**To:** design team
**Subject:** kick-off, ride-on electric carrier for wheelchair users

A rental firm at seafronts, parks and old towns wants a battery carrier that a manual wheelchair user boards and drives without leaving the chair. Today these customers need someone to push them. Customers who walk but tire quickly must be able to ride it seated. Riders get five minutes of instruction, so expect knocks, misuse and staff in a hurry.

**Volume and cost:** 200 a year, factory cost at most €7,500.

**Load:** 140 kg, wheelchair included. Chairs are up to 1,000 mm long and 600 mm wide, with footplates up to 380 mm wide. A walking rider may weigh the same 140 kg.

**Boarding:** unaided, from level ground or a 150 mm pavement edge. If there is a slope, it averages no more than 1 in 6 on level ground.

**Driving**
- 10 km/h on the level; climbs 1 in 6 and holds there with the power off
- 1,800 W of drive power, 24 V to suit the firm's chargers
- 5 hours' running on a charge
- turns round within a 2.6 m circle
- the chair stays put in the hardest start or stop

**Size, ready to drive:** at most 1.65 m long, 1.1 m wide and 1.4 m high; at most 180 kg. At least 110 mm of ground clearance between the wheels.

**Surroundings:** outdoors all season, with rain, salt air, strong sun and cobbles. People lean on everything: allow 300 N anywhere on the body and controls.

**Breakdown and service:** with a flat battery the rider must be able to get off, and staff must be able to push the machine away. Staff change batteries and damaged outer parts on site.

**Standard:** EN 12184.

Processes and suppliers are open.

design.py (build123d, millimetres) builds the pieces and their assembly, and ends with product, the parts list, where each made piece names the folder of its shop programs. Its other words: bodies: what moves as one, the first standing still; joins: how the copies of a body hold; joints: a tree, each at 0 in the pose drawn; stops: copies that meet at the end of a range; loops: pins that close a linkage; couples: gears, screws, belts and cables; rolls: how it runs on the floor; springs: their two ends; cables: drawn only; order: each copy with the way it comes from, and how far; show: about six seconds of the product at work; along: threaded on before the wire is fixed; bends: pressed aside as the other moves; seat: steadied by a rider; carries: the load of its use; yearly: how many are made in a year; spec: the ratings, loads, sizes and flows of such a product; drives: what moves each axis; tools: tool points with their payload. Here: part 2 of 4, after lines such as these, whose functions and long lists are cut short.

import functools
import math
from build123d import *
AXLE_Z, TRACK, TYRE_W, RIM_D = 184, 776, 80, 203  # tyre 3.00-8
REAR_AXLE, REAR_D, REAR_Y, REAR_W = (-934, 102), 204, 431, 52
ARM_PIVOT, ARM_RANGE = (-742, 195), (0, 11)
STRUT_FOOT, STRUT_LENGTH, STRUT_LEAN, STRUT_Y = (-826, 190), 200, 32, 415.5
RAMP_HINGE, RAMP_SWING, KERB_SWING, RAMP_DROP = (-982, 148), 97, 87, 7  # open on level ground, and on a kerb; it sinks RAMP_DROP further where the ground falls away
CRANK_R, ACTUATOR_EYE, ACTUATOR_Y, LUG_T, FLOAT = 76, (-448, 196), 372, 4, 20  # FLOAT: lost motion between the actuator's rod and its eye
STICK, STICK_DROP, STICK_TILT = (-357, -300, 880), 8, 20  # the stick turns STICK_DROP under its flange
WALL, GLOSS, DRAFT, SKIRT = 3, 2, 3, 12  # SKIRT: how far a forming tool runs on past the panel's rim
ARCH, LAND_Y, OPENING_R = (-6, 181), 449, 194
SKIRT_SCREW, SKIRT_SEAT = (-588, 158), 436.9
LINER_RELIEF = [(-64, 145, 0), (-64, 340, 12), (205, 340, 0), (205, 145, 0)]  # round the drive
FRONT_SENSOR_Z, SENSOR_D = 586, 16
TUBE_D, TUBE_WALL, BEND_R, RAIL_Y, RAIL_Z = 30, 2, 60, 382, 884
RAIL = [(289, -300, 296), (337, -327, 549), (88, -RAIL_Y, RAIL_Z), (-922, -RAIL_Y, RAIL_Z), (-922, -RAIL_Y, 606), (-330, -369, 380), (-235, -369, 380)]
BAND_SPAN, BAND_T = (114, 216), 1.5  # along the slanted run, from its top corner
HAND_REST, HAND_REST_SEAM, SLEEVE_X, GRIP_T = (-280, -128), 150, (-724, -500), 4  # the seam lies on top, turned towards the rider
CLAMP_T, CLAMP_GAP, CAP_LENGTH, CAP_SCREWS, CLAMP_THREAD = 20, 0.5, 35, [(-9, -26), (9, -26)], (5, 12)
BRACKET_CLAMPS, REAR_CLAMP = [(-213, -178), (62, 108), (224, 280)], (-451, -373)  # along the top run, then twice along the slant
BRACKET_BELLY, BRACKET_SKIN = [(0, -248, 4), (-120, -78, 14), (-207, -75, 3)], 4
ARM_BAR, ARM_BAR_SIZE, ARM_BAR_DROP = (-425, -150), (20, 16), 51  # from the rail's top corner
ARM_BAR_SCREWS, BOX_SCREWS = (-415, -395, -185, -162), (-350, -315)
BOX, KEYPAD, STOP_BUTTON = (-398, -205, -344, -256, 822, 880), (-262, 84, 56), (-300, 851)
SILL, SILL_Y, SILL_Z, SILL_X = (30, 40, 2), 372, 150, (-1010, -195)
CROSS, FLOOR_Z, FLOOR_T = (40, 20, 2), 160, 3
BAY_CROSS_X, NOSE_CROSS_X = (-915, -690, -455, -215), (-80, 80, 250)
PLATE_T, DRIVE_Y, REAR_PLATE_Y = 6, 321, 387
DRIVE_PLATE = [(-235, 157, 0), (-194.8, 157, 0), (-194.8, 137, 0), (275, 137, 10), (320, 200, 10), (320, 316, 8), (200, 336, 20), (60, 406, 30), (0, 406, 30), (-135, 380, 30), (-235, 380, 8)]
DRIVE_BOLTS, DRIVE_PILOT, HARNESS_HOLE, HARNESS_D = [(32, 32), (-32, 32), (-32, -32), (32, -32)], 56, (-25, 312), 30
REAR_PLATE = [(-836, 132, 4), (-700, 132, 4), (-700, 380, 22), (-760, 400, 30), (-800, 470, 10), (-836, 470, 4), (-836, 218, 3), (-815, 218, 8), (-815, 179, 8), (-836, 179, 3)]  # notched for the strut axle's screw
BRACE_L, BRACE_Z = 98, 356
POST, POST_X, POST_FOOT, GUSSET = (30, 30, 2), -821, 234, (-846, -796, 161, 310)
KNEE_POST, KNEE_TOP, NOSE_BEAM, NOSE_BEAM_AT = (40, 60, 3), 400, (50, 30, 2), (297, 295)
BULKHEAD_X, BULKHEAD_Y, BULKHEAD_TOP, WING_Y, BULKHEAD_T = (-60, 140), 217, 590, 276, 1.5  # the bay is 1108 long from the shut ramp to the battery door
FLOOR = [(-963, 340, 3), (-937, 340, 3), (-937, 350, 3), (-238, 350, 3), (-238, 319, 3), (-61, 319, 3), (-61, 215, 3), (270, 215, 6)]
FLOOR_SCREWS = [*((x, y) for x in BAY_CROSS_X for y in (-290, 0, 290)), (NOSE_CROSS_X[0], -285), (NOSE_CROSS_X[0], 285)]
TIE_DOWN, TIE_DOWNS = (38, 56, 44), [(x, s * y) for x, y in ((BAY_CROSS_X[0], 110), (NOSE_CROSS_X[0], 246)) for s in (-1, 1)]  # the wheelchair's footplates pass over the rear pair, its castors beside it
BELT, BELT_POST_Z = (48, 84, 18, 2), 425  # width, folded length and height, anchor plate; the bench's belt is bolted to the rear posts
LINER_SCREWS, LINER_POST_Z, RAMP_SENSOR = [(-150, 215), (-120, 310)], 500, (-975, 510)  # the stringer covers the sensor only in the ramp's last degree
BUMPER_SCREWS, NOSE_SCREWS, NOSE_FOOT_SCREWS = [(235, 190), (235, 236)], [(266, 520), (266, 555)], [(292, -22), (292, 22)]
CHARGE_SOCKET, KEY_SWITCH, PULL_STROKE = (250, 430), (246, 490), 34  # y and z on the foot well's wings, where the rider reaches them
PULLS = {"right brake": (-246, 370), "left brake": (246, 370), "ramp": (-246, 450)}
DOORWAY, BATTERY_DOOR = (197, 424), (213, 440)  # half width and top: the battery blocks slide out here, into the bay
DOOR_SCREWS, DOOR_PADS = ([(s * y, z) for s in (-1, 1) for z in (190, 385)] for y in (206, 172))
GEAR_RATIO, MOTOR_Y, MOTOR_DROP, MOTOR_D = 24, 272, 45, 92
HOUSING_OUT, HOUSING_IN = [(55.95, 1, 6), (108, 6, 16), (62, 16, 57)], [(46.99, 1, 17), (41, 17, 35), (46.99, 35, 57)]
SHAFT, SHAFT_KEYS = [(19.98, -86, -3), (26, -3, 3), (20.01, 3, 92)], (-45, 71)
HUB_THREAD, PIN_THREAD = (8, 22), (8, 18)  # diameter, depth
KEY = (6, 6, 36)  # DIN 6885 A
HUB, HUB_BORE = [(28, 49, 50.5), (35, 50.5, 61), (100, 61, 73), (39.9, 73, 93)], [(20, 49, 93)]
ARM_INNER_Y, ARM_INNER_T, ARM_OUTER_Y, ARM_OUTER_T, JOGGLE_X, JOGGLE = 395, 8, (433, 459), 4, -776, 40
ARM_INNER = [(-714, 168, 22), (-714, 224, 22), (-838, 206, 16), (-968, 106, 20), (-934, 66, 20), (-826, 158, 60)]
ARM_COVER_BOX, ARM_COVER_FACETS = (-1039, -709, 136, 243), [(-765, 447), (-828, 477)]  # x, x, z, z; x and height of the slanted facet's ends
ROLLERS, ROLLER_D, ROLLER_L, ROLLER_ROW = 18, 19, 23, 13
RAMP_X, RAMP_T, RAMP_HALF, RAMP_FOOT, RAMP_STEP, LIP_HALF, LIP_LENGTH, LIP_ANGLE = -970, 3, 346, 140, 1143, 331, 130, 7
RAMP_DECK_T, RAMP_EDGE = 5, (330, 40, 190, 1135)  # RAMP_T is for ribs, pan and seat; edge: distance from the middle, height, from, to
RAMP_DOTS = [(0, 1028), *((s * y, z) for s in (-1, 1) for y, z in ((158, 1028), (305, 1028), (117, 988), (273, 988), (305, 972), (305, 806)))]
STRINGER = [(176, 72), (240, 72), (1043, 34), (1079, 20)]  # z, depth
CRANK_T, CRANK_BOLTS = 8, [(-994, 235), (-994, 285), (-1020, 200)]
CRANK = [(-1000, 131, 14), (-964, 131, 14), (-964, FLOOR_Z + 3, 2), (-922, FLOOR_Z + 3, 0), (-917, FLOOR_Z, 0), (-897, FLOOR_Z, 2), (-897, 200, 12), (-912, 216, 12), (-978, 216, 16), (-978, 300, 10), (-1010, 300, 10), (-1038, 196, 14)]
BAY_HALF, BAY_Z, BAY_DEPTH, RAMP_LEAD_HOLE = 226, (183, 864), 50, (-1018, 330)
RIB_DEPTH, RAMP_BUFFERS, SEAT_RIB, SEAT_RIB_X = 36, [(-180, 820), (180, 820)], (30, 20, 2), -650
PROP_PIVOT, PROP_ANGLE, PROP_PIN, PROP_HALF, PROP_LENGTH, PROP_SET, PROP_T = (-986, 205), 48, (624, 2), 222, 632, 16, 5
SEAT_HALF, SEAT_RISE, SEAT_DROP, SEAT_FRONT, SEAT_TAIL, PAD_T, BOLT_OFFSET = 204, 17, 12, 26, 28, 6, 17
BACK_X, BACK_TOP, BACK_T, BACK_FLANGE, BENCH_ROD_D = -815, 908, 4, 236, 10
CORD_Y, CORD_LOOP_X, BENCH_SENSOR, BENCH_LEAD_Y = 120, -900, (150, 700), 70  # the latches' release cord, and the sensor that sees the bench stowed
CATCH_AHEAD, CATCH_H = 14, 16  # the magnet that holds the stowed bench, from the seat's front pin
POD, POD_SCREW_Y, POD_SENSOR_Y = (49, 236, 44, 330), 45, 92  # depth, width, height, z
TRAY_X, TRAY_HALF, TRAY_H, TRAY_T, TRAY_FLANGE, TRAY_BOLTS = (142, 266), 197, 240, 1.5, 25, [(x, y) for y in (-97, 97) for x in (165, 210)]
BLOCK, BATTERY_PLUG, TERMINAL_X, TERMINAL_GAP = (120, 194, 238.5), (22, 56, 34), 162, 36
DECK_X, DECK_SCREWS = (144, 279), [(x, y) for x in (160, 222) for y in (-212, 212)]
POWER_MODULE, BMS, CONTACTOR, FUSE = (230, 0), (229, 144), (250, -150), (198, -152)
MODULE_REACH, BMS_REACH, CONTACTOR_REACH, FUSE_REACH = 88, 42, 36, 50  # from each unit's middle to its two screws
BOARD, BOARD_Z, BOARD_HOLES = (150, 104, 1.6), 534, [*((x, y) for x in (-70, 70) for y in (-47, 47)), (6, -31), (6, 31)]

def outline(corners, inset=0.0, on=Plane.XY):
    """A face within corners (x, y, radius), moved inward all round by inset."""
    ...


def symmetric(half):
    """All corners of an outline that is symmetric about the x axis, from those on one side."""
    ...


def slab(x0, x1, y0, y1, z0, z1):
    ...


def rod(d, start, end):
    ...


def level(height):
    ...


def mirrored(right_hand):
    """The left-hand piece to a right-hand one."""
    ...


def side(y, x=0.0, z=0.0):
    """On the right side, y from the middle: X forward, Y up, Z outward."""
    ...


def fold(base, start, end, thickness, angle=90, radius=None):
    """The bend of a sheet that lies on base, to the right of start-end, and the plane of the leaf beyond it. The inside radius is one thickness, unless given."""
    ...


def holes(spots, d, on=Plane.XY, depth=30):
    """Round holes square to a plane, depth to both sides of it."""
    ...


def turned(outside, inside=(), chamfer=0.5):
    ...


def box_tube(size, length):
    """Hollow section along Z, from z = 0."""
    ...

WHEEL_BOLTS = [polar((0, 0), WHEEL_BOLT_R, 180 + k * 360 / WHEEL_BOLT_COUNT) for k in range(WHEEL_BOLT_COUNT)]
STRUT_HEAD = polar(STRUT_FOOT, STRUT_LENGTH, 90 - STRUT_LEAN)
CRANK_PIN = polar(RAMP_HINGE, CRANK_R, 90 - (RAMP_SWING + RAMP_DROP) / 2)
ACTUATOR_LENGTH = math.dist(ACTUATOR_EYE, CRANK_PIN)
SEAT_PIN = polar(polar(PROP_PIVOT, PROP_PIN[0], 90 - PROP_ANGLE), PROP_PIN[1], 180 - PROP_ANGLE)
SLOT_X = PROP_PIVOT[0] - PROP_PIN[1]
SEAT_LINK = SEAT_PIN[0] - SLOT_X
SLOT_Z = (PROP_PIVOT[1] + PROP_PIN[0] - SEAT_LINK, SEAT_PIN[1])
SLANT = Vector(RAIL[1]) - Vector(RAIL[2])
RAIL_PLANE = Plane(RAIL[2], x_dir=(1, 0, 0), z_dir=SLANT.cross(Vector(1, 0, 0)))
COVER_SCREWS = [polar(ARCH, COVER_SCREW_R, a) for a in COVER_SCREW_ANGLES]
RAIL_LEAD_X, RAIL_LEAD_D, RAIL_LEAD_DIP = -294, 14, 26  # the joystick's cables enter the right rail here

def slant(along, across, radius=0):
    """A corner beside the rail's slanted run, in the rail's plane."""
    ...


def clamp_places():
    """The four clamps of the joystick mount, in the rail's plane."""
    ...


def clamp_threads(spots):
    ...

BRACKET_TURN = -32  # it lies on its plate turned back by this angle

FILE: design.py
def bracket_corners():
    """Outline and recess of the angled plate. The inside corners have the cutter's radius."""
    (a0, a1), (b0, b1), (c0, c1) = BRACKET_CLAMPS
    reach, web, rim = 20, -38, -43
    outside = [(a0, reach, 2), (a1, reach, 2), (a1, web, 5), (-18, web, 6), slant(b0, web, 5), slant(b0, reach, 2), slant(b1, reach, 2), slant(b1, web, 5), slant(c0, web, 5), slant(c0, reach, 2), slant(c1, reach, 2), slant(c1, web, 4), *BRACKET_BELLY]
    return outside, [(-140, rim, 9), (-20, rim, 9), slant(c0 + 20, rim, 9), (120, -243, 9), (3, -243, 9), (-117, -73, 9), (-140, -72, 9)]


def make_joystick_bracket():
    """The angled plate under the right rail's front bend, with three clamp saddles."""
    (outside, recess), laid = bracket_corners(), Rot(0, 0, -BRACKET_TURN)
    with BuildPart() as bracket:
        extrude(laid * outline(outside, 0, level(CLAMP_GAP / 2)), amount=CLAMP_T)
        extrude(laid * outline(recess, 0, level(CLAMP_GAP / 2)), amount=CLAMP_T - BRACKET_SKIN, mode=Mode.SUBTRACT)
        for place in clamp_places()[1:]:
            add([laid * place * cut for cut in (rod(TUBE_D, (-40, 0, 0), (40, 0, 0)), *clamp_threads(CAP_SCREWS))], mode=Mode.SUBTRACT)
        add([laid * cut for cut in clamp_threads([(x, -ARM_BAR_DROP) for x in ARM_BAR_SCREWS[2:]])], mode=Mode.SUBTRACT)
    return bracket.part


def saddle_section(corners):
    """The section of an extruded clamp, in Y and Z about the rail."""
    with BuildSketch() as section:
        add(outline(corners))
        Circle(TUBE_D / 2, mode=Mode.SUBTRACT)
    return section.face()


FACE = CLAMP_GAP / 2
CLAMP_SECTION = [(-62, FACE), (24, FACE), (24, CLAMP_T, 5), (-44, CLAMP_T + 16, 3), (-62, 17, 3)]
CAP_SEAT = 10
CAP_SECTION = [(-37, FACE), (-33, FACE), (-33, -FACE), (20, -FACE), (20, -CLAMP_T, 4), (-15, -CLAMP_T, 4), (-20, -CAP_SEAT), (-37, -CAP_SEAT, 2)]  # with a heel that it pries on


def make_joystick_clamp():
    x0, x1 = REAR_CLAMP
    with BuildPart() as clamp:
        extrude(Plane.YZ.offset(x0) * saddle_section(CLAMP_SECTION), amount=x1 - x0, dir=(1, 0, 0))
        add(clamp_threads([*(((x0 + x1) / 2 + x, y) for x, y in CAP_SCREWS), *((x, -ARM_BAR_DROP) for x in ARM_BAR_SCREWS[:2])]), mode=Mode.SUBTRACT)
    return clamp.part


def make_clamp_cap():
    with BuildPart() as cap:
        extrude(Plane.YZ * saddle_section(CAP_SECTION), amount=CAP_LENGTH / 2, both=True)
        add(holes(CAP_SCREWS, 5.5), mode=Mode.SUBTRACT)
    return cap.part


def make_joystick_bar():
    with BuildPart() as bar:
        add(slab(*ARM_BAR, -ARM_BAR_SIZE[0] / 2, ARM_BAR_SIZE[0] / 2, -ARM_BAR_SIZE[1], 0))
        add(holes([(x, 0) for x in (*ARM_BAR_SCREWS, *BOX_SCREWS)], 5.5), mode=Mode.SUBTRACT)
    return bar.part


ARM_BAR_PLACE = RAIL_PLANE.location * Pos(0, -ARM_BAR_DROP, CLAMP_GAP / 2)
STICK_SCREWS = [(STICK[0] + x, STICK[1] + y) for x in (-28, 28) for y in (-28, 28)]
BOX_LID_SCREWS = [(x, y) for x in (BOX[0] + 8, BOX[1] - 8) for y in (BOX[2] + 8, BOX[3] - 8)]


def make_joystick_box():
    x0, x1, y0, y1, z0, z1 = BOX
    bar_face = ARM_BAR_PLACE * Pos(0, 0, -ARM_BAR_SIZE[1])
    with BuildPart() as box:
        add(slab(x0, x1, y0, y1, z0, z1))
        fillet(box.edges().filter_by(Axis.Z), 6)
        chamfer(box.edges().group_by(Axis.Z)[-1], 1.5)
        add(slab(x0 + WALL, x1 - WALL, y0 + WALL, y1 - WALL, z0, z1 - 8), mode=Mode.SUBTRACT)
        add(bar_face * slab(BOX_SCREWS[0] - 10, BOX_SCREWS[1] + 10, -8, 8, -24, 0))
        for spot in BOX_LID_SCREWS:
            add(rod(12, (*spot, z0), (*spot, z1 - 4)))
        add(holes(BOX_LID_SCREWS, 3.3, level(z0), 14), mode=Mode.SUBTRACT)
        add(holes([(x, 0) for x in BOX_SCREWS], 3.8, Plane(bar_face), 19), mode=Mode.SUBTRACT)
        add(holes([STICK[:2]], 42, level(z1), 9), mode=Mode.SUBTRACT)
        add(holes(STICK_SCREWS, 3.3, level(z1), 12), mode=Mode.SUBTRACT)
        add(holes([(KEYPAD[0], STICK[1])], 30, level(z1), 9), mode=Mode.SUBTRACT)
        add(rod(16.4, (STOP_BUTTON[0], y1 - 6, STOP_BUTTON[1]), (STOP_BUTTON[0], y1 + 1, STOP_BUTTON[1])), mode=Mode.SUBTRACT)
        add(rod(RAIL_LEAD_D, (RAIL_LEAD_X, y0 - 1, z1 - 16), (RAIL_LEAD_X, y0 + 6, z1 - 16)), mode=Mode.SUBTRACT)
    return box.part


def make_joystick_box_lid():
    x0, x1, y0, y1, *_ = BOX
    return plate([(x0, y0, 6), (x1, y0, 6), (x1, y1, 6), (x0, y1, 6)], WALL, (4.5, BOX_LID_SCREWS))


GRIP_WRAP, BAND_WRAP, GLUE_GAP = 356, 330, 0.05  # degrees that each goes round its rail
GRIP_R = TUBE_D / 2 + GLUE_GAP


def grip(span):
    length = span[1] - span[0]
    with BuildPart() as sleeve:
        revolve(outline([(GRIP_R, 0), (GRIP_R + GRIP_T, 0), (GRIP_R + GRIP_T, length), (GRIP_R, length)], 0, Plane.XZ), axis=Axis.Z, revolution_arc=GRIP_WRAP)
    return sleeve.part


def make_hand_rest():
    return grip(HAND_REST)


def make_rail_sleeve():
    return grip(SLEEVE_X)


BAND_ENDS = [Vector(RAIL[2]) + SLANT.normalized() * s for s in BAND_SPAN]
BAND_PLANE = Plane((BAND_ENDS[0].X, 0, BAND_ENDS[0].Z), x_dir=(0, 1, 0), z_dir=(-SLANT.Z, 0, SLANT.X)).offset(GRIP_R)


def band_corners():
    right = [tuple(BAND_PLANE.to_local_coords(end))[:2] for end in BAND_ENDS]
    return [*right, *((-x, y) for x, y in right[::-1])]


def make_front_band():
    """Each end is wrapped round its rail."""
    corners = band_corners()
    with BuildPart() as band:
        extrude(outline(corners), amount=BAND_T)
        for start, end in (corners[:2], corners[2:]):
            add(fold(Plane.XY, end, start, BAND_T, -BAND_WRAP, GRIP_R)[0])
    return band.part


# ======== Welded frame
def make_side_member():
    """Along Z from its rear end; X across the vehicle."""
    with BuildPart() as tube:
        add(box_tube(SILL, SILL_X[1] - SILL_X[0]))
        add(holes([(RAMP_HINGE[1] - SILL_Z, RAMP_HINGE[0] - SILL_X[0])], SLEEVE_HOLE, Plane.YZ), mode=Mode.SUBTRACT)
        add(holes([(SKIRT_SCREW[1] - SILL_Z, SKIRT_SCREW[0] - SILL_X[0])], STAY_HOLE, Plane.YZ), mode=Mode.SUBTRACT)
    return tube.part


def cross_member(half, at):
    """With pilot holes for the floor's screws, and through holes for the tie-downs' bolts and their sleeves, as the member at this x needs them."""
    with BuildPart() as tube:
        add(Pos(0, 0, -half) * box_tube(CROSS, 2 * half))
        add([rod(3.8, (0, 0, y), (0, CROSS[1], y)) for x, y in FLOOR_SCREWS if x == at], mode=Mode.SUBTRACT)
        add([rod(d, (0, 0, y), (0, way * CROSS[1], y)) for x, y in TIE_DOWNS if x == at for d, way in ((9, 1), (12.5, -1))], mode=Mode.SUBTRACT)
    return tube.part


def make_bay_cross_member():
    return cross_member(SILL_Y - SILL[0] / 2, BAY_CROSS_X[0])


def make_nose_cross_member():
    return cross_member(DRIVE_Y, NOSE_CROSS_X[0])


NOSE_BEAM_PLACE = side(0, *NOSE_BEAM_AT)


def rail_sockets():
    """Each rail's foot and direction, in the nose beam's own frame."""
    beam = Plane(NOSE_BEAM_PLACE)
    feet = [[beam.to_local_coords(Vector(x, s * y, z)) for x, y, z in RAIL[:2]] for s in (1, -1)]
    return [(foot, (knee - foot).normalized()) for foot, knee in feet]


def make_nose_beam():
    with BuildPart() as beam:
        add(Pos(0, 0, -DRIVE_Y) * box_tube(NOSE_BEAM, 2 * DRIVE_Y))
        for foot, way in rail_sockets():
            add(rod(TUBE_D, foot - way * 1, foot + way * 30), mode=Mode.SUBTRACT)
            add(rod(RAIL_LEAD_D, foot - way * 25, foot), mode=Mode.SUBTRACT)
        for x, y in NOSE_FOOT_SCREWS:
            add([rod(d, (x - NOSE_BEAM_AT[0], 0, y), (x - NOSE_BEAM_AT[0], reach, y)) for d, reach in ((5.5, 20), (12, -20))], mode=Mode.SUBTRACT)  # screw, and its way in from below
    return beam.part


def make_strut_brace():
    """Backs the rear plate from the post to the strut's stud."""
    return box_tube(CROSS, BRACE_L)


def make_knee_post():
    return box_tube(KNEE_POST, KNEE_TOP - SILL_Z - SILL[1] / 2)


SILL_SLOPE = math.degrees(math.atan2(RAIL[4][2] - RAIL[5][2], RAIL[5][0] - RAIL[4][0]))
POST_COPE = 5  # how deep the rail lies in the post's end
POST_TOP = RAIL[4][2] - (POST_X - RAIL[4][0]) * math.tan(math.radians(SILL_SLOPE)) - (TUBE_D / 2 - POST_COPE) / math.cos(math.radians(SILL_SLOPE))


def post_cope():
    """The right rail's middle line before and behind its post, from the post's foot."""
    start, end = (Vector(corner) - Vector(POST_X, -SILL_Y, POST_FOOT) for corner in RAIL[4:6])
    return [start + (end - start) * ((x - start.X) / (end.X - start.X)) for x in (-POST[0], POST[0])]


def make_rear_post_right():
    with BuildPart() as post:
        add(box_tube(POST, POST_TOP - POST_FOOT + 20))
        split(bisect_by=Plane((0, 0, POST_TOP - POST_FOOT)).rotated((0, SILL_SLOPE, 0)), keep=Keep.BOTTOM)
        add([rod(TUBE_D, *post_cope()), *holes([(0, LINER_POST_Z - POST_FOOT)], 3.8, Plane.XZ)], mode=Mode.SUBTRACT)
        add([rod(d, (0, 0, BELT_POST_Z - POST_FOOT), (0, reach, BELT_POST_Z - POST_FOOT)) for d, reach in ((9, -20), (12.5, 20))], mode=Mode.SUBTRACT)  # the belt's bolt, and its sleeve from the bay
    return post.part


def make_rear_post_left():
    return mirrored(make_rear_post_right())


def plate(corners, thickness, *bores):
    """Flat plate; bores are (diameter, spots)."""
    with BuildPart() as flat:
        extrude(outline(corners), amount=thickness)
        for d, spots in bores:
            add(holes(spots, d), mode=Mode.SUBTRACT)
    return flat.part


def make_drive_plate():
    bolts = [(x, AXLE_Z + z) for x, z in DRIVE_BOLTS]
    return plate(DRIVE_PLATE, PLATE_T, (DRIVE_PILOT + 0.2, [(0, AXLE_Z)]), (9, bolts), (HARNESS_D, [HARNESS_HOLE]), (STAY_HOLE, COVER_SCREWS), (5, [*LINER_SCREWS, *BUMPER_SCREWS]))


def make_rear_plate():
    return plate(REAR_PLATE, PLATE_T, (20, [ARM_PIVOT]), (16, [STRUT_HEAD]), (9, [(POST_X, BELT_POST_Z)]))


def make_post_gusset():
    x0, x1, z0, z1 = GUSSET
    return plate([(x0, z0, 3), (x1, z0, 3), (POST_X + 13, z1, 6), (POST_X - 13, z1, 6)], PLATE_T)


def make_actuator_lug():
    drop = ACTUATOR_EYE[1] - SILL_Z - SILL[1] / 2
    return plate([(-26, -drop), (26, -drop), (13, 15, 12), (-13, 15, 12)], LUG_T, (10.3, [(0, 0)]))


ARCH_STAY_L, SKIRT_STAY_L = LAND_Y - WALL - DRIVE_Y - PLATE_T, SKIRT_SEAT - WALL - 0.2 - REAR_PLATE_Y
COVER_BOSS_L, TAP_DEPTH = ARM_COVER_FACETS[1][1] - WALL - ARM_OUTER_Y[1] - ARM_OUTER_T, 16

# Each welded pin is placed by a pilot in a drilled or reamed hole, and squared by a shoulder.
STAY_D, STAY_HOLE = 14, 8
ARCH_STAY, SKIRT_STAY = ([(STAY_HOLE - 0.1, -5, 0), (STAY_D, 0, length)] for length in (ARCH_STAY_L, SKIRT_STAY_L))
PIVOT_STUD = [(16, 0, 2), (19.97, 2, PLATE_T), (28, PLATE_T, 9.2), (19.95, 9.2, 51.8)]  # welded from the back of its plate, in the groove that its first step leaves
STRUT_STUD, REAR_AXLE_PIN = [(15.97, -5, 0), (28, 0, 10), (14.99, 10, 35)], [(14.99, 0, 56)]
HINGE_PIN = [(22, -3, 0), (15.85, 0, 30)]  # in one short bush it may lean by 0.6 degrees
HINGE_SLEEVE, SLEEVE_HOLE, PIVOT_TUBE, PIVOT_TUBE_Y = ([(23.9, 0, 32)], [(18, 0, 32)]), 24, ([(32, 0, 39)], [(23, 0, 39)]), ARM_INNER_Y + 3
CRANK_SLEEVE, CRANK_SLEEVE_BORE = [(24, 0, 8), (15.95, 8, 28.2)], 10.2


def stay(steps):
    """Its outer end stays as sawn, and is tapped for a shell's screw."""
    top = steps[-1][2]
    with BuildPart() as bar:
        add([turned(steps), rod(STAY_D, (0, 0, top - 1), (0, 0, top))])
        add(holes([(0, 0)], 5, level(top), TAP_DEPTH), mode=Mode.SUBTRACT)
    return bar.part


def make_arch_stay():
    return stay(ARCH_STAY)


def make_skirt_stay():
    return stay(SKIRT_STAY)


def make_cover_boss():
    with BuildPart() as boss:
        Cylinder(STAY_D / 2, COVER_BOSS_L, align=(Align.CENTER, Align.CENTER, Align.MIN))
        add(holes([(0, 0)], 6), mode=Mode.SUBTRACT)
    return boss.part


def tapped_ends(steps, thread, depth, ends):
    with BuildPart() as pin:
        add(turned(steps))
        add(holes([(0, 0)], thread, level(steps[-1][2]), depth), mode=Mode.SUBTRACT)
        if ends == 2:
            add(holes([(0, 0)], thread, level(steps[0][1]), depth), mode=Mode.SUBTRACT)
    return pin.part


def make_pivot_stud():
    return tapped_ends(PIVOT_STUD, *PIN_THREAD, 1)


def make_strut_stud():
    return tapped_ends(STRUT_STUD, *PIN_THREAD, 1)


def make_hinge_sleeve():
    return turned(*HINGE_SLEEVE)


def make_bulkhead():
    """Foot well between the drives. X across, Y up, Z forward from its front wall."""
    t, z0, step = BULKHEAD_T, FLOOR_Z + 0.5, LINER_RELIEF[1][1] - 8
    half, height, wing = BULKHEAD_Y - t, BULKHEAD_TOP - z0, lambda y: y - BULKHEAD_Y - 2 * t
    side_wall = BULKHEAD_X[1] - BULKHEAD_X[0] - 3 * t
    with BuildPart() as sheet:
        extrude(outline([(-half, z0), (half, z0), (half, BULKHEAD_TOP), (-half, BULKHEAD_TOP)]), amount=t)
        extrude(upright_outline([(DOORWAY[0], z0 - 1), (*DOORWAY, 6)]), amount=t, mode=Mode.SUBTRACT)
        add([*holes([(x, BOARD_Z + y) for x, y in BOARD_HOLES], 4.2), *holes(DOOR_SCREWS, 6.4)], mode=Mode.SUBTRACT)
        for s in (-1, 1):
            along = (lambda z: z - z0) if s < 0 else (lambda z: BULKHEAD_TOP - z)
            bend, wall = fold(Plane.XY, *[(s * half, z0), (s * half, BULKHEAD_TOP)][::-s], t, -90)
            add(bend)
            extrude(outline([(0, 0), (height, 0), (height, side_wall), (0, side_wall)], 0, wall), amount=t)
            bend, leaf = fold(wall, (0, side_wall), (height, side_wall), t)
            add(bend)
            edge = [(z0, BULKHEAD_Y + 2 * t, 0), (z0, DRIVE_Y, 0), (step, DRIVE_Y, 0), (step, WING_Y, 5), (BULKHEAD_TOP, WING_Y, 5), (BULKHEAD_TOP, BULKHEAD_Y + 2 * t, 0)]
            extrude(outline([(along(z), wing(y), r) for z, y, r in edge], 0, leaf), amount=t)
            add(holes([(along(z), wing(y)) for y, z in NOSE_SCREWS], 5.5, leaf, 3), mode=Mode.SUBTRACT)
        y, z = CHARGE_SOCKET
        for d, spots in ((24, [CHARGE_SOCKET]), (19.3, [KEY_SWITCH]), (12.3, PULLS.values())):
            add(holes(spots, d, level(-side_wall), 10), mode=Mode.SUBTRACT)
        add(holes([(y, z + 18), (y, z - 18)], 3.3, level(-side_wall), 10), mode=Mode.SUBTRACT)
    return sheet.part


def make_battery_door():
    half, top = BATTERY_DOOR
    return plate([(-half, FLOOR_Z + 1, 4), (half, FLOOR_Z + 1, 4), (half, top, 8), (-half, top, 8)], BULKHEAD_T, (6, DOOR_SCREWS))


def make_floor():
    return plate(symmetric(FLOOR), FLOOR_T, (5.5, FLOOR_SCREWS), (6.6, TRAY_BOLTS), (9, TIE_DOWNS))


# ======== Front wheel bearing
def make_bearing_housing():
    with BuildPart() as housing:
        add(turned(HOUSING_OUT, HOUSING_IN))
        add(holes(DRIVE_BOLTS, 9), mode=Mode.SUBTRACT)
    return housing.part


KEY_FLOOR, SHAFT_CENTRE = 6.5, 3


def key_outline(z):
    with BuildSketch(Plane.YZ.offset(KEY_FLOOR)) as slot:
        with Locations((0, z)):
            SlotOverall(KEY[2], KEY[0], rotation=90)
    return slot.sketch


def make_wheel_shaft():
    with BuildPart() as shaft:
        add(tapped_ends(SHAFT, *HUB_THREAD, 1))
        add(Solid.make_cone(SHAFT_CENTRE / 2, 0, SHAFT_CENTRE / 2 / math.tan(math.radians(30)), level(SHAFT[0][1])), mode=Mode.SUBTRACT)
        for z in SHAFT_KEYS:
            extrude(key_outline(z), amount=KEY[1], mode=Mode.SUBTRACT)
    return shaft.part


KEYWAY_TO = 12.8


def make_wheel_hub():
    with BuildPart() as hub:
        add(turned(HUB, HUB_BORE))
        add(slab(0, KEYWAY_TO, -KEY[0] / 2, KEY[0] / 2, 0, 100), mode=Mode.SUBTRACT)
        add(holes(WHEEL_BOLTS, 8, level(HUB[2][1])), mode=Mode.SUBTRACT)
    return hub.part


# ======== Rear arm
def make_arm_inner_plate():
    return plate(ARM_INNER, ARM_INNER_T, (32.2, [ARM_PIVOT]), (8.5, [STRUT_FOOT, REAR_AXLE]))


def make_arm_outer_plate_right():
    """Joggled outward round the wheel."""
    t, (z0, z1) = ARM_OUTER_T, (171, 219)
    turn = math.radians(JOGGLE)
    run = (ARM_OUTER_Y[1] - ARM_OUTER_Y[0] - 3 * t * (1 - math.cos(turn))) / math.sin(turn)
    with BuildPart() as arm:
        extrude(outline([(JOGGLE_X, z0), (-718, z0, 20), (-718, z1, 20), (JOGGLE_X, z1)]), amount=t)
        bend, ramp = fold(Plane.XY, (JOGGLE_X, z0), (JOGGLE_X, z1), t, JOGGLE)
        add(bend)
        extrude(outline([(0, 0), (z1 - z0, 0), (z1 - z0, run), (0, run)], 0, ramp), amount=t)
        bend, rear = fold(ramp, (0, run), (z1 - z0, run), t, -JOGGLE)
        add(bend)
        x = rear.origin.X
        extrude(outline([(x, z0), (x, z1), (-930, z1, 30), (-962, 100, 20), (-930, 72, 20), (-850, z0, 20)], 0, level(rear.origin.Z)), amount=t)
        for d, spot, z in ((32.2, ARM_PIVOT, 0), (8.5, STRUT_FOOT, rear.origin.Z), (8.5, REAR_AXLE, rear.origin.Z)):
            add(holes([spot], d, level(z), 5), mode=Mode.SUBTRACT)
    return arm.part


def make_arm_outer_plate_left():
    return mirrored(make_arm_outer_plate_right())


def make_pivot_tube():
    return turned(*PIVOT_TUBE)


def make_rear_axle():
    """Screwed between the arm's two plates. A second one carries the strut's lower eye."""
    return tapped_ends(REAR_AXLE_PIN, *PIN_THREAD, 2)


# ======== Ramp and bench. Upright pieces: X across, Y up.
RAMP_PLACE = Plane((RAMP_X, 0, 0), x_dir=(0, -1, 0), z_dir=(-1, 0, 0)).location
BAY_BACK, CATCH_Z = RAMP_X - BAY_DEPTH - RAMP_DECK_T, PROP_PIVOT[1] + PROP_PIN[0] + CATCH_AHEAD
BAY_PLACE = Plane((BAY_BACK, 0, 0), x_dir=(0, 1, 0), z_dir=(1, 0, 0)).location


def edge_flange(half, z0, z1, thickness, s, corners):
    """A flange up from the edge x = s * half, between z0 and z1; its corners are (z, depth from the sheet's face, radius)."""
    bend, leaf = fold(Plane.XY, *[(s * half, z0), (s * half, z1)][::-s], thickness)
    points = [(z0, 2 * thickness), *corners, (z1, 2 * thickness)]
    return [bend, extrude(outline([(z - z0 if s < 0 else z1 - z, depth - 2 * thickness, *r) for z, depth, *r in points], 0, leaf), amount=thickness, mode=Mode.PRIVATE)]


def upright_outline(half_corners):
    """Symmetric about the Y axis."""
    return outline([*half_corners, *((-c[0], *c[1:]) for c in reversed(half_corners) if c[0])])


ACROSS = Plane((0, 0, 0), x_dir=(0, 1, 0), z_dir=(1, 0, 0))  # holes through both flanges, as (y, depth)


def make_ramp_deck():
    t, half, z0 = RAMP_DECK_T, RAMP_HALF - 2 * RAMP_DECK_T, STRINGER[0][0]
    with BuildPart() as deck:
        extrude(upright_outline([(half - 14, RAMP_FOOT, 3), (half - 14, z0, 3), (half, z0), (half, RAMP_STEP, 2)]), amount=t)
        extrude(upright_outline([(BAY_HALF, BAY_Z[0], 3), (BAY_HALF, BAY_Z[1], 3)]), amount=t, mode=Mode.SUBTRACT)
        for s in (-1, 1):
            add(edge_flange(half, z0, STRINGER[-1][0], t, s, [(z, depth, 5) for z, depth in STRINGER]))
        bend, lip = fold(Plane.XY, (-LIP_HALF, RAMP_STEP), (LIP_HALF, RAMP_STEP), t, LIP_ANGLE)
        add(bend)
        extrude(outline([(0, 0), (2 * LIP_HALF, 0), (2 * LIP_HALF, LIP_LENGTH, 8), (0, LIP_LENGTH, 8)], 0, lip), amount=t)
        add(holes(RAMP_DOTS, 5, depth=8), mode=Mode.SUBTRACT)
        add(holes([(z, RAMP_X - x) for x, z in CRANK_BOLTS], 9, ACROSS, 400), mode=Mode.SUBTRACT)
        add(holes([(RAMP_LEAD_HOLE[1], RAMP_X - RAMP_LEAD_HOLE[0]), (SLOT_Z[1], RAMP_X - SLOT_X)], 12, ACROSS, 400), mode=Mode.SUBTRACT)  # ways in for the pod's lead and the slide rod
    return deck.part


def make_ramp_rib():
    """Ties an end of the bench's bay to both stringers.."""
    half, corner = RAMP_HALF - RAMP_DECK_T, RAMP_DECK_T + 1
    return plate(symmetric([(0, half - corner), (corner, half), (RIB_DEPTH, half, 2)]), RAMP_T)


def make_ramp_edge():
    """Keeps a chair's wheels on the ramp."""
    _, high, z0, z1 = RAMP_EDGE
    return plate([(RAMP_X, z0), (RAMP_X + high, z0, 15), (RAMP_X + high, z1, 25), (RAMP_X, z1)], RAMP_DECK_T)


def make_bench_bay():
    """The pan behind the deck into which the bench folds."""
    t, half, (z0, z1) = RAMP_T, BAY_HALF - RAMP_T, (BAY_Z[0] + RAMP_T, BAY_Z[1] - RAMP_T)
    with BuildPart() as bay:
        extrude(upright_outline([(half, z0), (half, z1)]), amount=t)
        for s in (-1, 1):
            add(edge_flange(half, z0, z1, t, s, [(z0, BAY_DEPTH), (z1, BAY_DEPTH)]))
        for start, end in (((-half + 4, z1), (half - 4, z1)), ((half - 4, z0), (-half + 4, z0))):
            bend, leaf = fold(Plane.XY, start, end, t)
            add(bend)
            extrude(outline([(0, 0), (2 * half - 8, 0), (2 * half - 8, BAY_DEPTH - 2 * t), (0, BAY_DEPTH - 2 * t)], 0, leaf), amount=t)
        with BuildSketch(ACROSS):
            with Locations((sum(SLOT_Z) / 2, SLOT_X - BAY_BACK)):
                SlotOverall(SLOT_Z[1] - SLOT_Z[0] + BENCH_ROD_D + 0.3, BENCH_ROD_D + 0.3)
        extrude(amount=300, both=True, mode=Mode.SUBTRACT)
        add(holes([(PROP_PIVOT[1], PROP_PIVOT[0] - BAY_BACK)], 5.5, ACROSS, 300), mode=Mode.SUBTRACT)
        add(holes([(SLOT_Z[1], SLOT_X - BOLT_OFFSET - BAY_BACK)], 6.3, ACROSS, 300), mode=Mode.SUBTRACT)
        add(holes([*((s * POD_SCREW_Y, POD[3]) for s in (-1, 1)), (0, CATCH_Z)], 5.6, depth=5), mode=Mode.SUBTRACT)
        add([*holes(RAMP_BUFFERS, 9, depth=5), *holes([(BENCH_LEAD_Y, POD[3])], 12, depth=5)], mode=Mode.SUBTRACT)
    return bay.part


def make_ramp_crank():
    """With the ramp shut its toe stands on the floor over the last cross member, and carries the bench's load.."""
    return plate(CRANK, CRANK_T, (16, [RAMP_HINGE]), (CRANK_SLEEVE_BORE, [CRANK_PIN]), (8.5, CRANK_BOLTS))


def make_hinge_pin():
    return turned(HINGE_PIN)


def make_crank_pin():
    """The actuator's eye turns on it."""
    with BuildPart() as pin:
        add(turned(CRANK_SLEEVE))
        add(holes([(0, 0)], CRANK_SLEEVE_BORE), mode=Mode.SUBTRACT)
    return pin.part

def make_sensor_pod():
    """Carries the rear camera and two obstacle sensors."""
    depth, width, height, _ = POD
    with BuildPart() as pod:
        with BuildSketch():
            RectangleRounded(width, height, 12)
        extrude(amount=depth - 2)
        fillet(pod.edges().group_by(Axis.Z)[-1], 5)
        with BuildSketch():
            RectangleRounded(width - 6, height - 6, 9)
        extrude(amount=depth - 10, mode=Mode.SUBTRACT)
        with Locations(*((s * POD_SCREW_Y, 0, (depth - 4) / 2) for s in (-1, 1))):
            Cylinder(6, depth - 4)
        add(holes([(s * POD_SCREW_Y, 0) for s in (-1, 1)], 3.8, depth=19), mode=Mode.SUBTRACT)
        add(holes([(y, 0) for y in (-POD_SENSOR_Y, 0, POD_SENSOR_Y)], SENSOR_D + 0.4, level(depth), 12), mode=Mode.SUBTRACT)
        add(slab(-width / 2 - 1, -width / 2 + 5, -5, 5, 0, 12), mode=Mode.SUBTRACT)
    return pod.part


def make_bench_prop():
    """About its pivot; folded up, it is the lid of the bench's bay."""
    t, half, relief = PROP_T, PROP_HALF - 2 * PROP_T, 5
    low, high = (-8, 26), (PROP_LENGTH - 34, PROP_LENGTH)
    with BuildPart() as prop:
        extrude(upright_outline([(half, low[0]), (half, low[1]), (half - 3, low[1]), (half - 3, low[1] + relief), (PROP_HALF, low[1] + relief, 2), (PROP_HALF, high[0] - relief, 2), (half - 3, high[0] - relief), (half - 3, high[0]), (half, high[0]), (half, high[1])]), amount=t)
        for s in (-1, 1):
            add(edge_flange(half, *low, t, s, [(low[0] - 3, 14, 4), (low[0] - 3, 29, 9), (low[1], 29, 4)]))
            add(edge_flange(half, *high, t, s, [(high[0], 29, 4), (high[1] + 2, 29, 9), (high[1] + 2, 12, 4)]))
        add(holes([(0, PROP_SET)], BENCH_ROD_D + 0.3, ACROSS, 300), mode=Mode.SUBTRACT)
        add(holes([(PROP_PIN[0], PROP_SET + PROP_PIN[1])], 5.5, ACROSS, 300), mode=Mode.SUBTRACT)
        add(holes([(0, PROP_LENGTH - 38)], 42, depth=6), mode=Mode.SUBTRACT)  # finger hole
        add(holes([(s * 120, PROP_LENGTH - 66) for s in (-1, 1)], 6, depth=6), mode=Mode.SUBTRACT)
    return prop.part


def make_bench_seat():
    """Y forward from its front pin, Z down from the pan's top."""
    t, half, rear, nose = RAMP_T, SEAT_HALF - 2 * RAMP_T, -SEAT_LINK - SEAT_TAIL, SEAT_DROP
    with BuildPart() as seat:
        extrude(upright_outline([(half, rear), (half, nose), (half - 12, SEAT_FRONT)]), amount=t)
        for s in (-1, 1):
            add(edge_flange(half, rear, nose, t, s, [(rear, SEAT_RISE + SEAT_DROP, 8), (nose, SEAT_RISE + SEAT_DROP, 12)]))
        add(holes([(y, SEAT_RISE) for y in (0, BACK_X - SEAT_PIN[0], -SEAT_LINK)], BENCH_ROD_D + 0.3, ACROSS, 300), mode=Mode.SUBTRACT)
        add(holes([(-SEAT_LINK - BOLT_OFFSET, SEAT_RISE)], 10, ACROSS, 300), mode=Mode.SUBTRACT)
        add(holes([(s * CORD_Y, -SEAT_LINK - BOLT_OFFSET) for s in (-1, 1)], 12, depth=5), mode=Mode.SUBTRACT)  # for the release cord
    return seat.part


SEAT_RIB_HALF = SEAT_HALF - 2 * RAMP_T


def make_seat_rib():
    return box_tube(SEAT_RIB, 2 * SEAT_RIB_HALF)


def make_seat_pad():
    half, rear = SEAT_HALF - 6, BACK_X + 22 - SEAT_PIN[0]
    with BuildPart() as cushion:
        extrude(upright_outline([(half, rear, 6), (half, SEAT_FRONT, 22), (20, SEAT_FRONT, 2), (20, SEAT_FRONT - 24, 4)]), amount=PAD_T)
    return cushion.part


BACK_SET = SEAT_RISE + PAD_T + BACK_T


def make_bench_back():
    """About its pivot, Z forward from its rear face; its lower edge stands on the seat, and its side flanges taper up to the shoulders."""
    t, half, top = BACK_T, SEAT_HALF + 1 - BACK_T, BACK_TOP - SEAT_PIN[1]
    with BuildPart() as back:
        extrude(upright_outline([(half, SEAT_RISE), (half, top - 28, 10), (half - 24, top, 14), (32, top, 10), (0, top - 52, 14)]), amount=t)
        for s in (-1, 1):
            add(edge_flange(half, SEAT_RISE, BACK_FLANGE, t, s, [(-12, BACK_SET - 10, 8), (-12, BACK_SET + 11, 10), (BACK_FLANGE, BACK_SET - 5, 8)]))
        add(holes([(0, BACK_SET)], 5.5, ACROSS, 300), mode=Mode.SUBTRACT)
    return back.part


ROD_HALVES = {"prop": BAY_HALF, "seat": PROP_HALF - PROP_T, "back": SEAT_HALF + 1, "slide": BAY_HALF + RAMP_T + 0.5}


def bench_rod(half):
    with BuildPart() as pin:
        Cylinder(BENCH_ROD_D / 2, 2 * half)
        for end in (-half, half):
            add(holes([(0, 0)], 5, level(end), 12), mode=Mode.SUBTRACT)
    return pin.part


def make_prop_rod():
    return bench_rod(ROD_HALVES["prop"])


def make_seat_rod():
    return bench_rod(ROD_HALVES["seat"])


def make_slide_rod():
    return bench_rod(ROD_HALVES["slide"])


def make_back_rod():
    return bench_rod(ROD_HALVES["back"])


# ======== Battery tray and control board
def make_battery_tray():
    t, (x0, x1) = TRAY_T, (TRAY_X[0] + 2 * TRAY_T, TRAY_X[1] - 2 * TRAY_T)
    half, wall = TRAY_HALF - t, TRAY_H - 4 * t
    with BuildPart() as tray:
        extrude(outline(symmetric([(x0, half), (x1, half)])), amount=t)
        for start, end in (((x0, half), (x1, half)), ((x1, -half), (x0, -half))):
            bend, leaf = fold(Plane.XY, start, end, t)
            add(bend)
            extrude(outline([(0, 0), (x1 - x0, 0), (x1 - x0, wall), (0, wall)], 0, leaf), amount=t)
            bend, flange = fold(leaf, (0, wall), (x1 - x0, wall), t, -90)
            add(bend)
            extrude(outline([(0, 0), (x1 - x0, 0), (x1 - x0, TRAY_FLANGE, 4), (0, TRAY_FLANGE, 4)], 0, flange), amount=t)
        bend, lip = fold(Plane.XY, (x1, half - 30), (x1, -half + 30), t)
        add(bend)
        extrude(outline([(0, 0), (2 * half - 60, 0), (2 * half - 60, 30, 4), (0, 30, 4)], 0, lip), amount=t)
        add(holes(TRAY_BOLTS, 6.6, depth=5), mode=Mode.SUBTRACT)
        add(holes(DECK_SCREWS, 3.3, level(TRAY_H), 5), mode=Mode.SUBTRACT)
    return tray.part


def unit_screws():
    """Where power module, battery manager, contactor and fuse holder are screwed to the deck."""
    return [(x, y + dy) for (x, y), reach in ((POWER_MODULE, MODULE_REACH), (BMS, BMS_REACH), (CONTACTOR, CONTACTOR_REACH), (FUSE, FUSE_REACH)) for dy in (-reach, reach)]


def make_battery_deck():
    """Holds the battery blocks down and carries the power electrics. The notches for their plugs are open to the rear."""
    (x0, x1), half, reach = DECK_X, TRAY_HALF + 28, TERMINAL_X + 17
    return plate(symmetric([(x0, 62, 4), (reach, 62, 6), (reach, 133, 6), (x0, 133, 4), (x0, half, 5), (x1, half, 5)]), TRAY_T, (4.5, DECK_SCREWS), (3.3, unit_screws()))


def make_control_board():
    w, h, t = BOARD
    return plate(symmetric([(-w / 2, h / 2, 2), (w / 2, h / 2, 2)]), t, (3.2, BOARD_HOLES))


# ======== Bought parts, modelled simply
def spun(profile):
    with BuildPart() as piece:
        revolve(outline(profile, 0, Plane.XZ), axis=Axis.Z)
    return piece.part


@functools.cache
def make_button_screw(d, length):  # ISO 7380
    head, high, key = {3: (5.7, 1.65, 2), 5: (9.5, 2.75, 3), 6: (10.5, 3.3, 4), 8: (14, 4.4, 5), 10: (17.5, 5.5, 6)}[d]
    with BuildPart() as screw:
        add(spun([(0, -length), (d / 2 - 0.5, -length), (d / 2, 0.5 - length), (d / 2, 0), (head / 2, 0), (head / 2, high * 0.2), (head * 0.4, high * 0.7), (head * 0.22, high), (0, high)]))
        with BuildSketch(level(high)):
            RegularPolygon(key / 2, 6, major_radius=False)
        extrude(amount=-high * 0.6, mode=Mode.SUBTRACT)
    return screw.part


@functools.cache
def make_cap_screw(d, length, head, high, key):  # ISO 4762
    with BuildPart() as screw:
        add(spun([(0, -length), (d / 2, -length), (d / 2, 0), (head / 2, 0), (head / 2, high - 0.6), (head / 2 - 0.6, high), (0, high)]))
        with BuildSketch(level(high)):
            RegularPolygon(key / 2, 6, major_radius=False)
        extrude(amount=-high * 0.6, mode=Mode.SUBTRACT)
    return screw.part


@functools.cache
def make_tapping_screw(d, length):
    head, high = 1.9 * d, 0.8 * d
    with BuildPart() as screw:
        add(spun([(0, -length), (0.5, -length), (d / 2, 0.8 * d - length), (d / 2, 0), (head / 2, 0), (head / 2, 0.58 * high), (head / 3, high), (0, high)]))
        add([slab(-a, a, -b, b, high - 1.5, high) for a, b in ((d * 0.45, 0.5), (0.5, d * 0.45))], mode=Mode.SUBTRACT)
    return screw.part


@functools.cache
def make_nut(d, flats, high):
    with BuildPart() as nut:
        with BuildSketch():
            RegularPolygon(flats / 2, 6, major_radius=False)
            Circle(d / 2, mode=Mode.SUBTRACT)
        extrude(amount=high)
    return nut.part


@functools.cache
def make_ring(bore, outside, width):
    """Washers, spacers, inserts, seals and bearing rings."""
    return turned([(outside, 0, width)], [(bore, 0, width)], 0)


def make_insert(d, length):
    return turned([(d + 1, -length, 0)], [(d, -length, 0)], 0)


@functools.cache
def make_flanged_bush(bore, outside, length, flange, thick):
    return turned([(outside, thick - length, 0), (flange, 0, thick)], [(bore + 0.04, thick - length, thick)], 0)


def make_clinch_nut():
    return turned([(6.4, -0.9, 0), (8.7, 0, 2)], [(5, -0.9, 2)], 0)


def make_grommet(hole, bore, panel):
    return turned([(hole + 2, -2, 0), (hole, 0, panel), (hole + 2, panel, panel + 2)], [(bore, -2, panel + 2)], 0)


def make_ramp_buffer():
    return spun([(4, 0), (20, 0), (20, 20, 3), (0, 20), (0, 8), (4, 8)])


def make_battery_pad():
    return spun([(0, -5), (9, -5), (10, 0), (0, 0)])


def make_key():
    with BuildPart() as key:
        extrude(key_outline(0), amount=KEY[1])
    return key.part


# The gearmotor lies about the middle of its output shaft, with the motor forward and above it.
GEARBOX_HALF, GEARBOX_X, MOTOR_X, LEVER_X, BRAKE_X, ENCODER_X = DRIVE_Y - MOTOR_Y, (-52, 58), 196, 218, 232, 258
LEVER_R, LEVER_DROP, CABLE_STOP_Y = 24, 53, 40


def on_motor(d, x0, x1):
    return rod(d, (x0, 0, MOTOR_DROP), (x1, 0, MOTOR_DROP))


def on_output(d, half):
    return rod(d, (0, -half, 0), (0, half, 0))


def make_gearbox():
    x0, x1 = GEARBOX_X
    with BuildPart() as case:
        extrude(outline([(x0, -50, 14), (52, -50, 14), (52, 76, 8), (x0, 76, 24)], 0, Plane.XZ), amount=GEARBOX_HALF, both=True)
        add(on_motor(MOTOR_D, 44, x1))
        add([on_output(68, 20), on_output(35.2, 60), on_motor(24, -40, 40), on_motor(15.1, 0, x1)], mode=Mode.SUBTRACT)
        for y in (-GEARBOX_HALF, GEARBOX_HALF):
            add(holes(DRIVE_BOLTS, 8, Plane.XZ.offset(y), 20), mode=Mode.SUBTRACT)
    return case.part


def make_gearbox_output():
    with BuildPart() as sleeve:
        add([on_output(35, GEARBOX_HALF - 4), on_output(66, 19.7)])
        add([on_output(20, 60), slab(0, KEYWAY_TO, -60, 60, -KEY[0] / 2, KEY[0] / 2)], mode=Mode.SUBTRACT)
    return sleeve.part


def make_motor_stator():
    with BuildPart() as stator:
        add(on_motor(MOTOR_D, GEARBOX_X[1], MOTOR_X))
        add(slab(160, 186, -14, 14, MOTOR_DROP + 40, MOTOR_DROP + 56))  # plug of the power leads
        add([on_motor(62, 68, MOTOR_X - 10), on_motor(15.1, 50, MOTOR_X)], mode=Mode.SUBTRACT)
    return stator.part


def make_motor_rotor():
    with BuildPart() as rotor:
        add([on_motor(22, -30, 30), on_motor(15, 0, ENCODER_X - 12), on_motor(60.6, 68.3, MOTOR_X - 10.3)])
    return rotor.part


def make_brake():
    with BuildPart() as brake:
        add(on_motor(87, MOTOR_X, BRAKE_X))
        add([on_motor(66, MOTOR_X + 3, MOTOR_X + 10), on_motor(16, MOTOR_X, BRAKE_X)], mode=Mode.SUBTRACT)
        add(rod(8.1, (LEVER_X, 0, MOTOR_DROP - 28), (LEVER_X, 0, MOTOR_DROP - 50)), mode=Mode.SUBTRACT)
        add(rod(12.2, (LEVER_X, 0, MOTOR_DROP - 27.8), (LEVER_X, 0, MOTOR_DROP - 32.2)), mode=Mode.SUBTRACT)
        add(slab(MOTOR_X, MOTOR_X + 3, -46, 46, MOTOR_DROP - 60, MOTOR_DROP - 36))  # stop for the release cable's sheath, either hand
        add(holes([(s * CABLE_STOP_Y, MOTOR_DROP - LEVER_DROP) for s in (-1, 1)], 7, Plane.YZ.offset(MOTOR_X), 4), mode=Mode.SUBTRACT)
    return brake.part


def make_brake_disc():
    with BuildPart() as disc:
        add(on_motor(64, MOTOR_X + 3.3, MOTOR_X + 9.7))
        add(on_motor(15, MOTOR_X, BRAKE_X), mode=Mode.SUBTRACT)
    return disc.part


def make_brake_lever():
    """About its own upright cam shaft. It hangs under the brake, and a Bowden cable from the foot well turns it."""
    with BuildPart() as lever:
        add([rod(12, (0, 0, 28), (0, 0, 32)), rod(8, (0, 0, 28), (0, 0, 56)), slab(-6, LEVER_R + 3, -5, 5, LEVER_DROP - 3, LEVER_DROP + 3)])
    return lever.part


def make_encoder():
    with BuildPart() as cap:
        add(on_motor(58, BRAKE_X, ENCODER_X))
        add(on_motor(18, BRAKE_X, ENCODER_X - 10), mode=Mode.SUBTRACT)
    return cap.part


WHEEL_MIDDLE, RIM_FACE = TRACK / 2 - DRIVE_Y, HUB[2][2]


def make_front_rim():
    r, (z0, z1) = RIM_D / 2, (WHEEL_MIDDLE - 33, WHEEL_MIDDLE + 33)
    with BuildPart() as rim:
        add(spun([(20, RIM_FACE), (r - 4, RIM_FACE), (r - 4, z0 - 4), (r + 12, z0 - 4), (r + 12, z0), (r, z0), (r, z1), (r + 12, z1), (r + 12, z1 + 4), (r - 4, z1 + 4), (62, z1), (54, RIM_FACE + 6), (20, RIM_FACE + 6)]))
        add(holes(WHEEL_BOLTS, 8.5, level(RIM_FACE)), mode=Mode.SUBTRACT)
    return rim.part


def make_front_tyre():
    r, half = RIM_D / 2, TYRE_W / 2
    section = [(r, -33), (r + 12, -33), (r + 24, -half, 20), (AXLE_Z, -half, 27), (AXLE_Z, half, 27), (r + 24, half, 20), (r + 12, 33), (r, 33)]
    with BuildPart() as tyre:
        add(spun(section))
        add(spun([(r + 4, -26, 8), (AXLE_Z - 10, -32, 22), (AXLE_Z - 10, 32, 22), (r + 4, 26, 8)]), mode=Mode.SUBTRACT)
        for z in (-9, 9):
            add(spun([(AXLE_Z - 3, z - 1.5), (AXLE_Z + 1, z - 1.5), (AXLE_Z + 1, z + 1.5), (AXLE_Z - 3, z + 1.5)]), mode=Mode.SUBTRACT)
    return tyre.part


ROLLER_R = (REAR_D - ROLLER_D) / 2


def roller_places():
    return [Pos(0, 0, s * ROLLER_ROW) * Rot(0, 0, -90 + (k + (s > 0) / 2) * 360 / ROLLERS) * Pos(ROLLER_R, 0, 0) * Rot(90, 0, 0) for s in (-1, 1) for k in range(ROLLERS)]


def make_roller_wheel():
    """The hub with the fingers and pins of both rows of rollers."""
    half, seat = REAR_W / 2, 34.98 / 2  # N7 for bearings 6202
    with BuildPart() as wheel:
        add(spun([(seat, -half), (78, -half), (81, 3 - half), (81, half - 3), (78, half), (seat, half), (seat, half - 11), (15, half - 11), (15, 11 - half), (seat, 11 - half)]))
        finger = extrude(outline([(79, -1), (ROLLER_R + 5, -3.6), (ROLLER_R + 5, 3.6), (79, 1)], 0, level(-6)), amount=12, mode=Mode.PRIVATE)
        add([Pos(0, 0, s * ROLLER_ROW) * Rot(0, 0, -90 + (k + 0.5 + (s > 0) / 2) * 360 / ROLLERS) * finger for s in (-1, 1) for k in range(ROLLERS)])
        add([place * rod(4, (0, 0, -15), (0, 0, 15)) for place in roller_places()])
    return wheel.part


def make_roller():
    r, half = ROLLER_D / 2, ROLLER_L / 2
    return spun([(2.05, -half), (r - 1.6, -half), (r, -4), (r, 4), (r - 1.6, half), (2.05, half)])


def strut_length(arm_angle):
    foot = (Vector(*STRUT_FOOT) - Vector(*ARM_PIVOT)).rotate(Axis.Z, -arm_angle) + Vector(*ARM_PIVOT)
    return (foot - Vector(*STRUT_HEAD)).length


STRUT_TRAVEL, SPRING_SEATS, PISTON = [strut_length(a) - STRUT_LENGTH for a in ARM_RANGE[::-1]], (28, 156), (80, 90)


def strut_eye(z):
    return rod(26, (0, -12.3, z), (0, 12.3, z))


def make_damper():
    """Z runs from the upper eye to the lower one."""
    with BuildPart() as damper:
        add([strut_eye(0), spun([(0, 6), (8, 6), (8, 22), (20, 24), (20, SPRING_SEATS[0]), (12, SPRING_SEATS[0]), (12, 108), (0, 108)])])
        add([rod(18.1, (0, 0, PISTON[0] + STRUT_TRAVEL[0]), (0, 0, PISTON[1] + STRUT_TRAVEL[1])), rod(10.1, (0, 0, PISTON[0]), (0, 0, 110))], mode=Mode.SUBTRACT)
        add(holes([(0, 0)], 15.05, Plane.XZ), mode=Mode.SUBTRACT)
    return damper.part


def make_damper_rod():
    seat = SPRING_SEATS[1]
    with BuildPart() as piston:
        add([strut_eye(STRUT_LENGTH), spun([(0, PISTON[0]), (9, PISTON[0]), (9, PISTON[1]), (5, PISTON[1]), (5, seat), (20, seat), (20, seat + 3), (8, seat + 6), (8, STRUT_LENGTH - 6), (0, STRUT_LENGTH - 6)])])
        add(holes([(0, STRUT_LENGTH)], 15.05, Plane.XZ), mode=Mode.SUBTRACT)
    return piston.part


def make_strut_spring():
    wire, radius, coils, (z0, z1) = 6.5, 16.5, 11, SPRING_SEATS
    pitch = (z1 - z0) / coils
    with BuildPart() as spring:
        with BuildLine():
            path = Helix(pitch, z1 - z0, radius, (0, 0, z0))
        with BuildSketch(Plane(path @ 0, z_dir=path % 0)):
            Circle(wire / 2)
        sweep(is_frenet=True)
        add(slab(-30, 30, -30, 30, z0, z1), mode=Mode.INTERSECT)
    return spring.part


ACTUATOR_TUBE, ROD_END, EYE_HEAD = ACTUATOR_LENGTH - 40, ACTUATOR_LENGTH - 13 - FLOAT, ACTUATOR_LENGTH - 58


def make_actuator():
    """X runs from the case's eye towards the crank, Y outward."""
    with BuildPart() as case:
        add([rod(24, (0, -10.8, 0), (0, 10.8, 0)), slab(0, 30, -10, 10, -10, 10), rod(26, (28, 0, 0), (ACTUATOR_TUBE, 0, 0)), rod(50, (70, 13, 52), (170, 13, 52))])
        extrude(outline([(-13.5, -18, 8), (39, -18, 8), (39, 79, 20), (-13.5, 79, 20)], 0, Plane.YZ.offset(29)), amount=44)
        add([rod(18.1, (ACTUATOR_TUBE - 190, 0, 0), (ACTUATOR_TUBE, 0, 0)), *holes([(0, 0)], 10.1, Plane.XZ)], mode=Mode.SUBTRACT)
    return case.part


def make_actuator_rod():
    """The rod only pulls: the ramp hangs on the head of the eye's stem, which slides into the rod once the ramp lands on the ground or on its toes."""
    with BuildPart() as ram:
        add(rod(18, (ACTUATOR_TUBE - 188, 0, 0), (ROD_END, 0, 0)))
        add([rod(10.1, (EYE_HEAD, 0, 0), (ROD_END, 0, 0)), rod(14.1, (EYE_HEAD - 6 - FLOAT, 0, 0), (EYE_HEAD, 0, 0))], mode=Mode.SUBTRACT)
    return ram.part


def make_actuator_eye():
    with BuildPart() as eye:
        add([rod(14, (EYE_HEAD - 6, 0, 0), (EYE_HEAD, 0, 0)), rod(10, (EYE_HEAD, 0, 0), (ACTUATOR_LENGTH - 10, 0, 0)), rod(26, (ACTUATOR_LENGTH, -9.8, 0), (ACTUATOR_LENGTH, 9.8, 0))])
        add(holes([(ACTUATOR_LENGTH, 0)], 16, Plane.XZ), mode=Mode.SUBTRACT)
    return eye.part


def make_pull_barrel():
    """Twist-lock pull of a Bowden cable; z = 0 is the panel's face."""
    return spun([(0, -50), (6, -50), (6, 0), (9, 0), (9, 3), (3.05, 3), (3.05, -8), (4.6, -8), (4.6, -12 - PULL_STROKE), (0, -12 - PULL_STROKE)])


def make_pull_handle():
    with BuildPart() as handle:
        add(spun([(0, -12 - PULL_STROKE), (4.5, -12 - PULL_STROKE), (4.5, -8 - PULL_STROKE), (3, -8 - PULL_STROKE), (3, 22), (0, 22)]))
        add(Pos(0, 0, 20) * rounded_block(12, 48, 10, 5))
    return handle.part


def make_key_switch():
    return spun([(0, -38), (9, -38), (9, -12), (9.5, -12), (9.5, 0), (12, 0), (12, 3), (5.05, 3), (5.05, -14), (6.1, -14), (6.1, -18), (0, -18)])


def make_switch_key():
    """The lock's barrel with the key in it."""
    with BuildPart() as key:
        add(spun([(0, -17.9), (6, -17.9), (6, -14.1), (5, -14.1), (5, 3), (0, 3)]))
        extrude(outline([(-4, 2), (4, 2), (4, 7), (11, 10, 3), (11, 26, 6), (-11, 26, 6), (-11, 10, 3), (-4, 7)], 0, Plane.YZ), amount=1.5, both=True)
    return key.part


WEBBING_Z = 34


def make_tie_down():
    """Self-locking reel; +X points to the wheelchair."""
    length, width, high = TIE_DOWN
    with BuildPart() as case:
        extrude(outline([(-length / 2, 0), (length / 2, 0), (length / 2, high, 6), (-length / 2, high, 17)], 0, Plane.XZ), amount=width / 2, both=True)
        add([slab(0, length, -13, 13, WEBBING_Z - 1, WEBBING_Z + 1), *holes([(0, 0)], 8, depth=12)], mode=Mode.SUBTRACT)
    return case.part


def make_tie_down_hook():
    """Wound in; it pulls out by 700 and hooks over a tube of the wheelchair's frame. The webbing on the reel isn't drawn"""
    x = TIE_DOWN[0] / 2
    with BuildPart() as hook:
        add(slab(0, x + 4, -12.5, 12.5, WEBBING_Z - 1, WEBBING_Z + 1))
        extrude(outline([(x, -23, 3), (x + 58, -23, 22), (x + 58, 23, 22), (x + 28, 23, 3), (x + 28, 15, 3), (x + 50, 15, 14), (x + 50, -15, 14), (x + 10, -15, 3), (x + 10, 17, 3), (x, 17, 3)], 0, level(WEBBING_Z - 2.5)), amount=5)
    return hook.part


def make_lap_belt():
    """One half, folded up in its elastic loop; z = 0 is the back of its anchor plate."""
    width, length, high, thick = BELT
    with BuildPart() as belt:
        add([slab(-17, 30, -width / 2, width / 2, 0, thick), slab(24, 24 + length, -width / 2, width / 2, 0, high)])
        add(holes([(0, 0)], 9, depth=5), mode=Mode.SUBTRACT)
    return belt.part


BOLT_STROKE, BOLT_EYE, BOLT_NOSE = 7, 14, BAY_HALF - 1 - (SEAT_HALF - RAMP_T)


def make_bolt_body():
    """Index plunger; Z points to its pin, z = 0 is its collar."""
    with BuildPart() as body:
        add([rod(10, (0, 0, 0), (0, 0, BOLT_NOSE)), Pos(0, 0, -6) * make_nut(4, 13, 6)])
        add([rod(6.05, (0, 0, 12 - BOLT_STROKE), (0, 0, BOLT_NOSE)), rod(4.1, (0, 0, -6), (0, 0, 12))], mode=Mode.SUBTRACT)
    return body.part


def make_bolt_pin():
    """With an eye for the release cord."""
    with BuildPart() as pin:
        add(spun([(0, -BOLT_EYE - 5), (4, -BOLT_EYE - 5), (5, -BOLT_EYE - 4), (5, -6), (2, -6), (2, 12), (3, 12), (3, BOLT_NOSE + 5), (2, BOLT_NOSE + 6), (0, BOLT_NOSE + 6)]))
        add(holes([(0, -BOLT_EYE)], 4, Plane.XZ), mode=Mode.SUBTRACT)
    return pin.part


def make_bench_catch():
    return spun([(2.5, 0), (10, 0), (10, CATCH_H), (0, CATCH_H), (0, 10), (2.5, 10)])
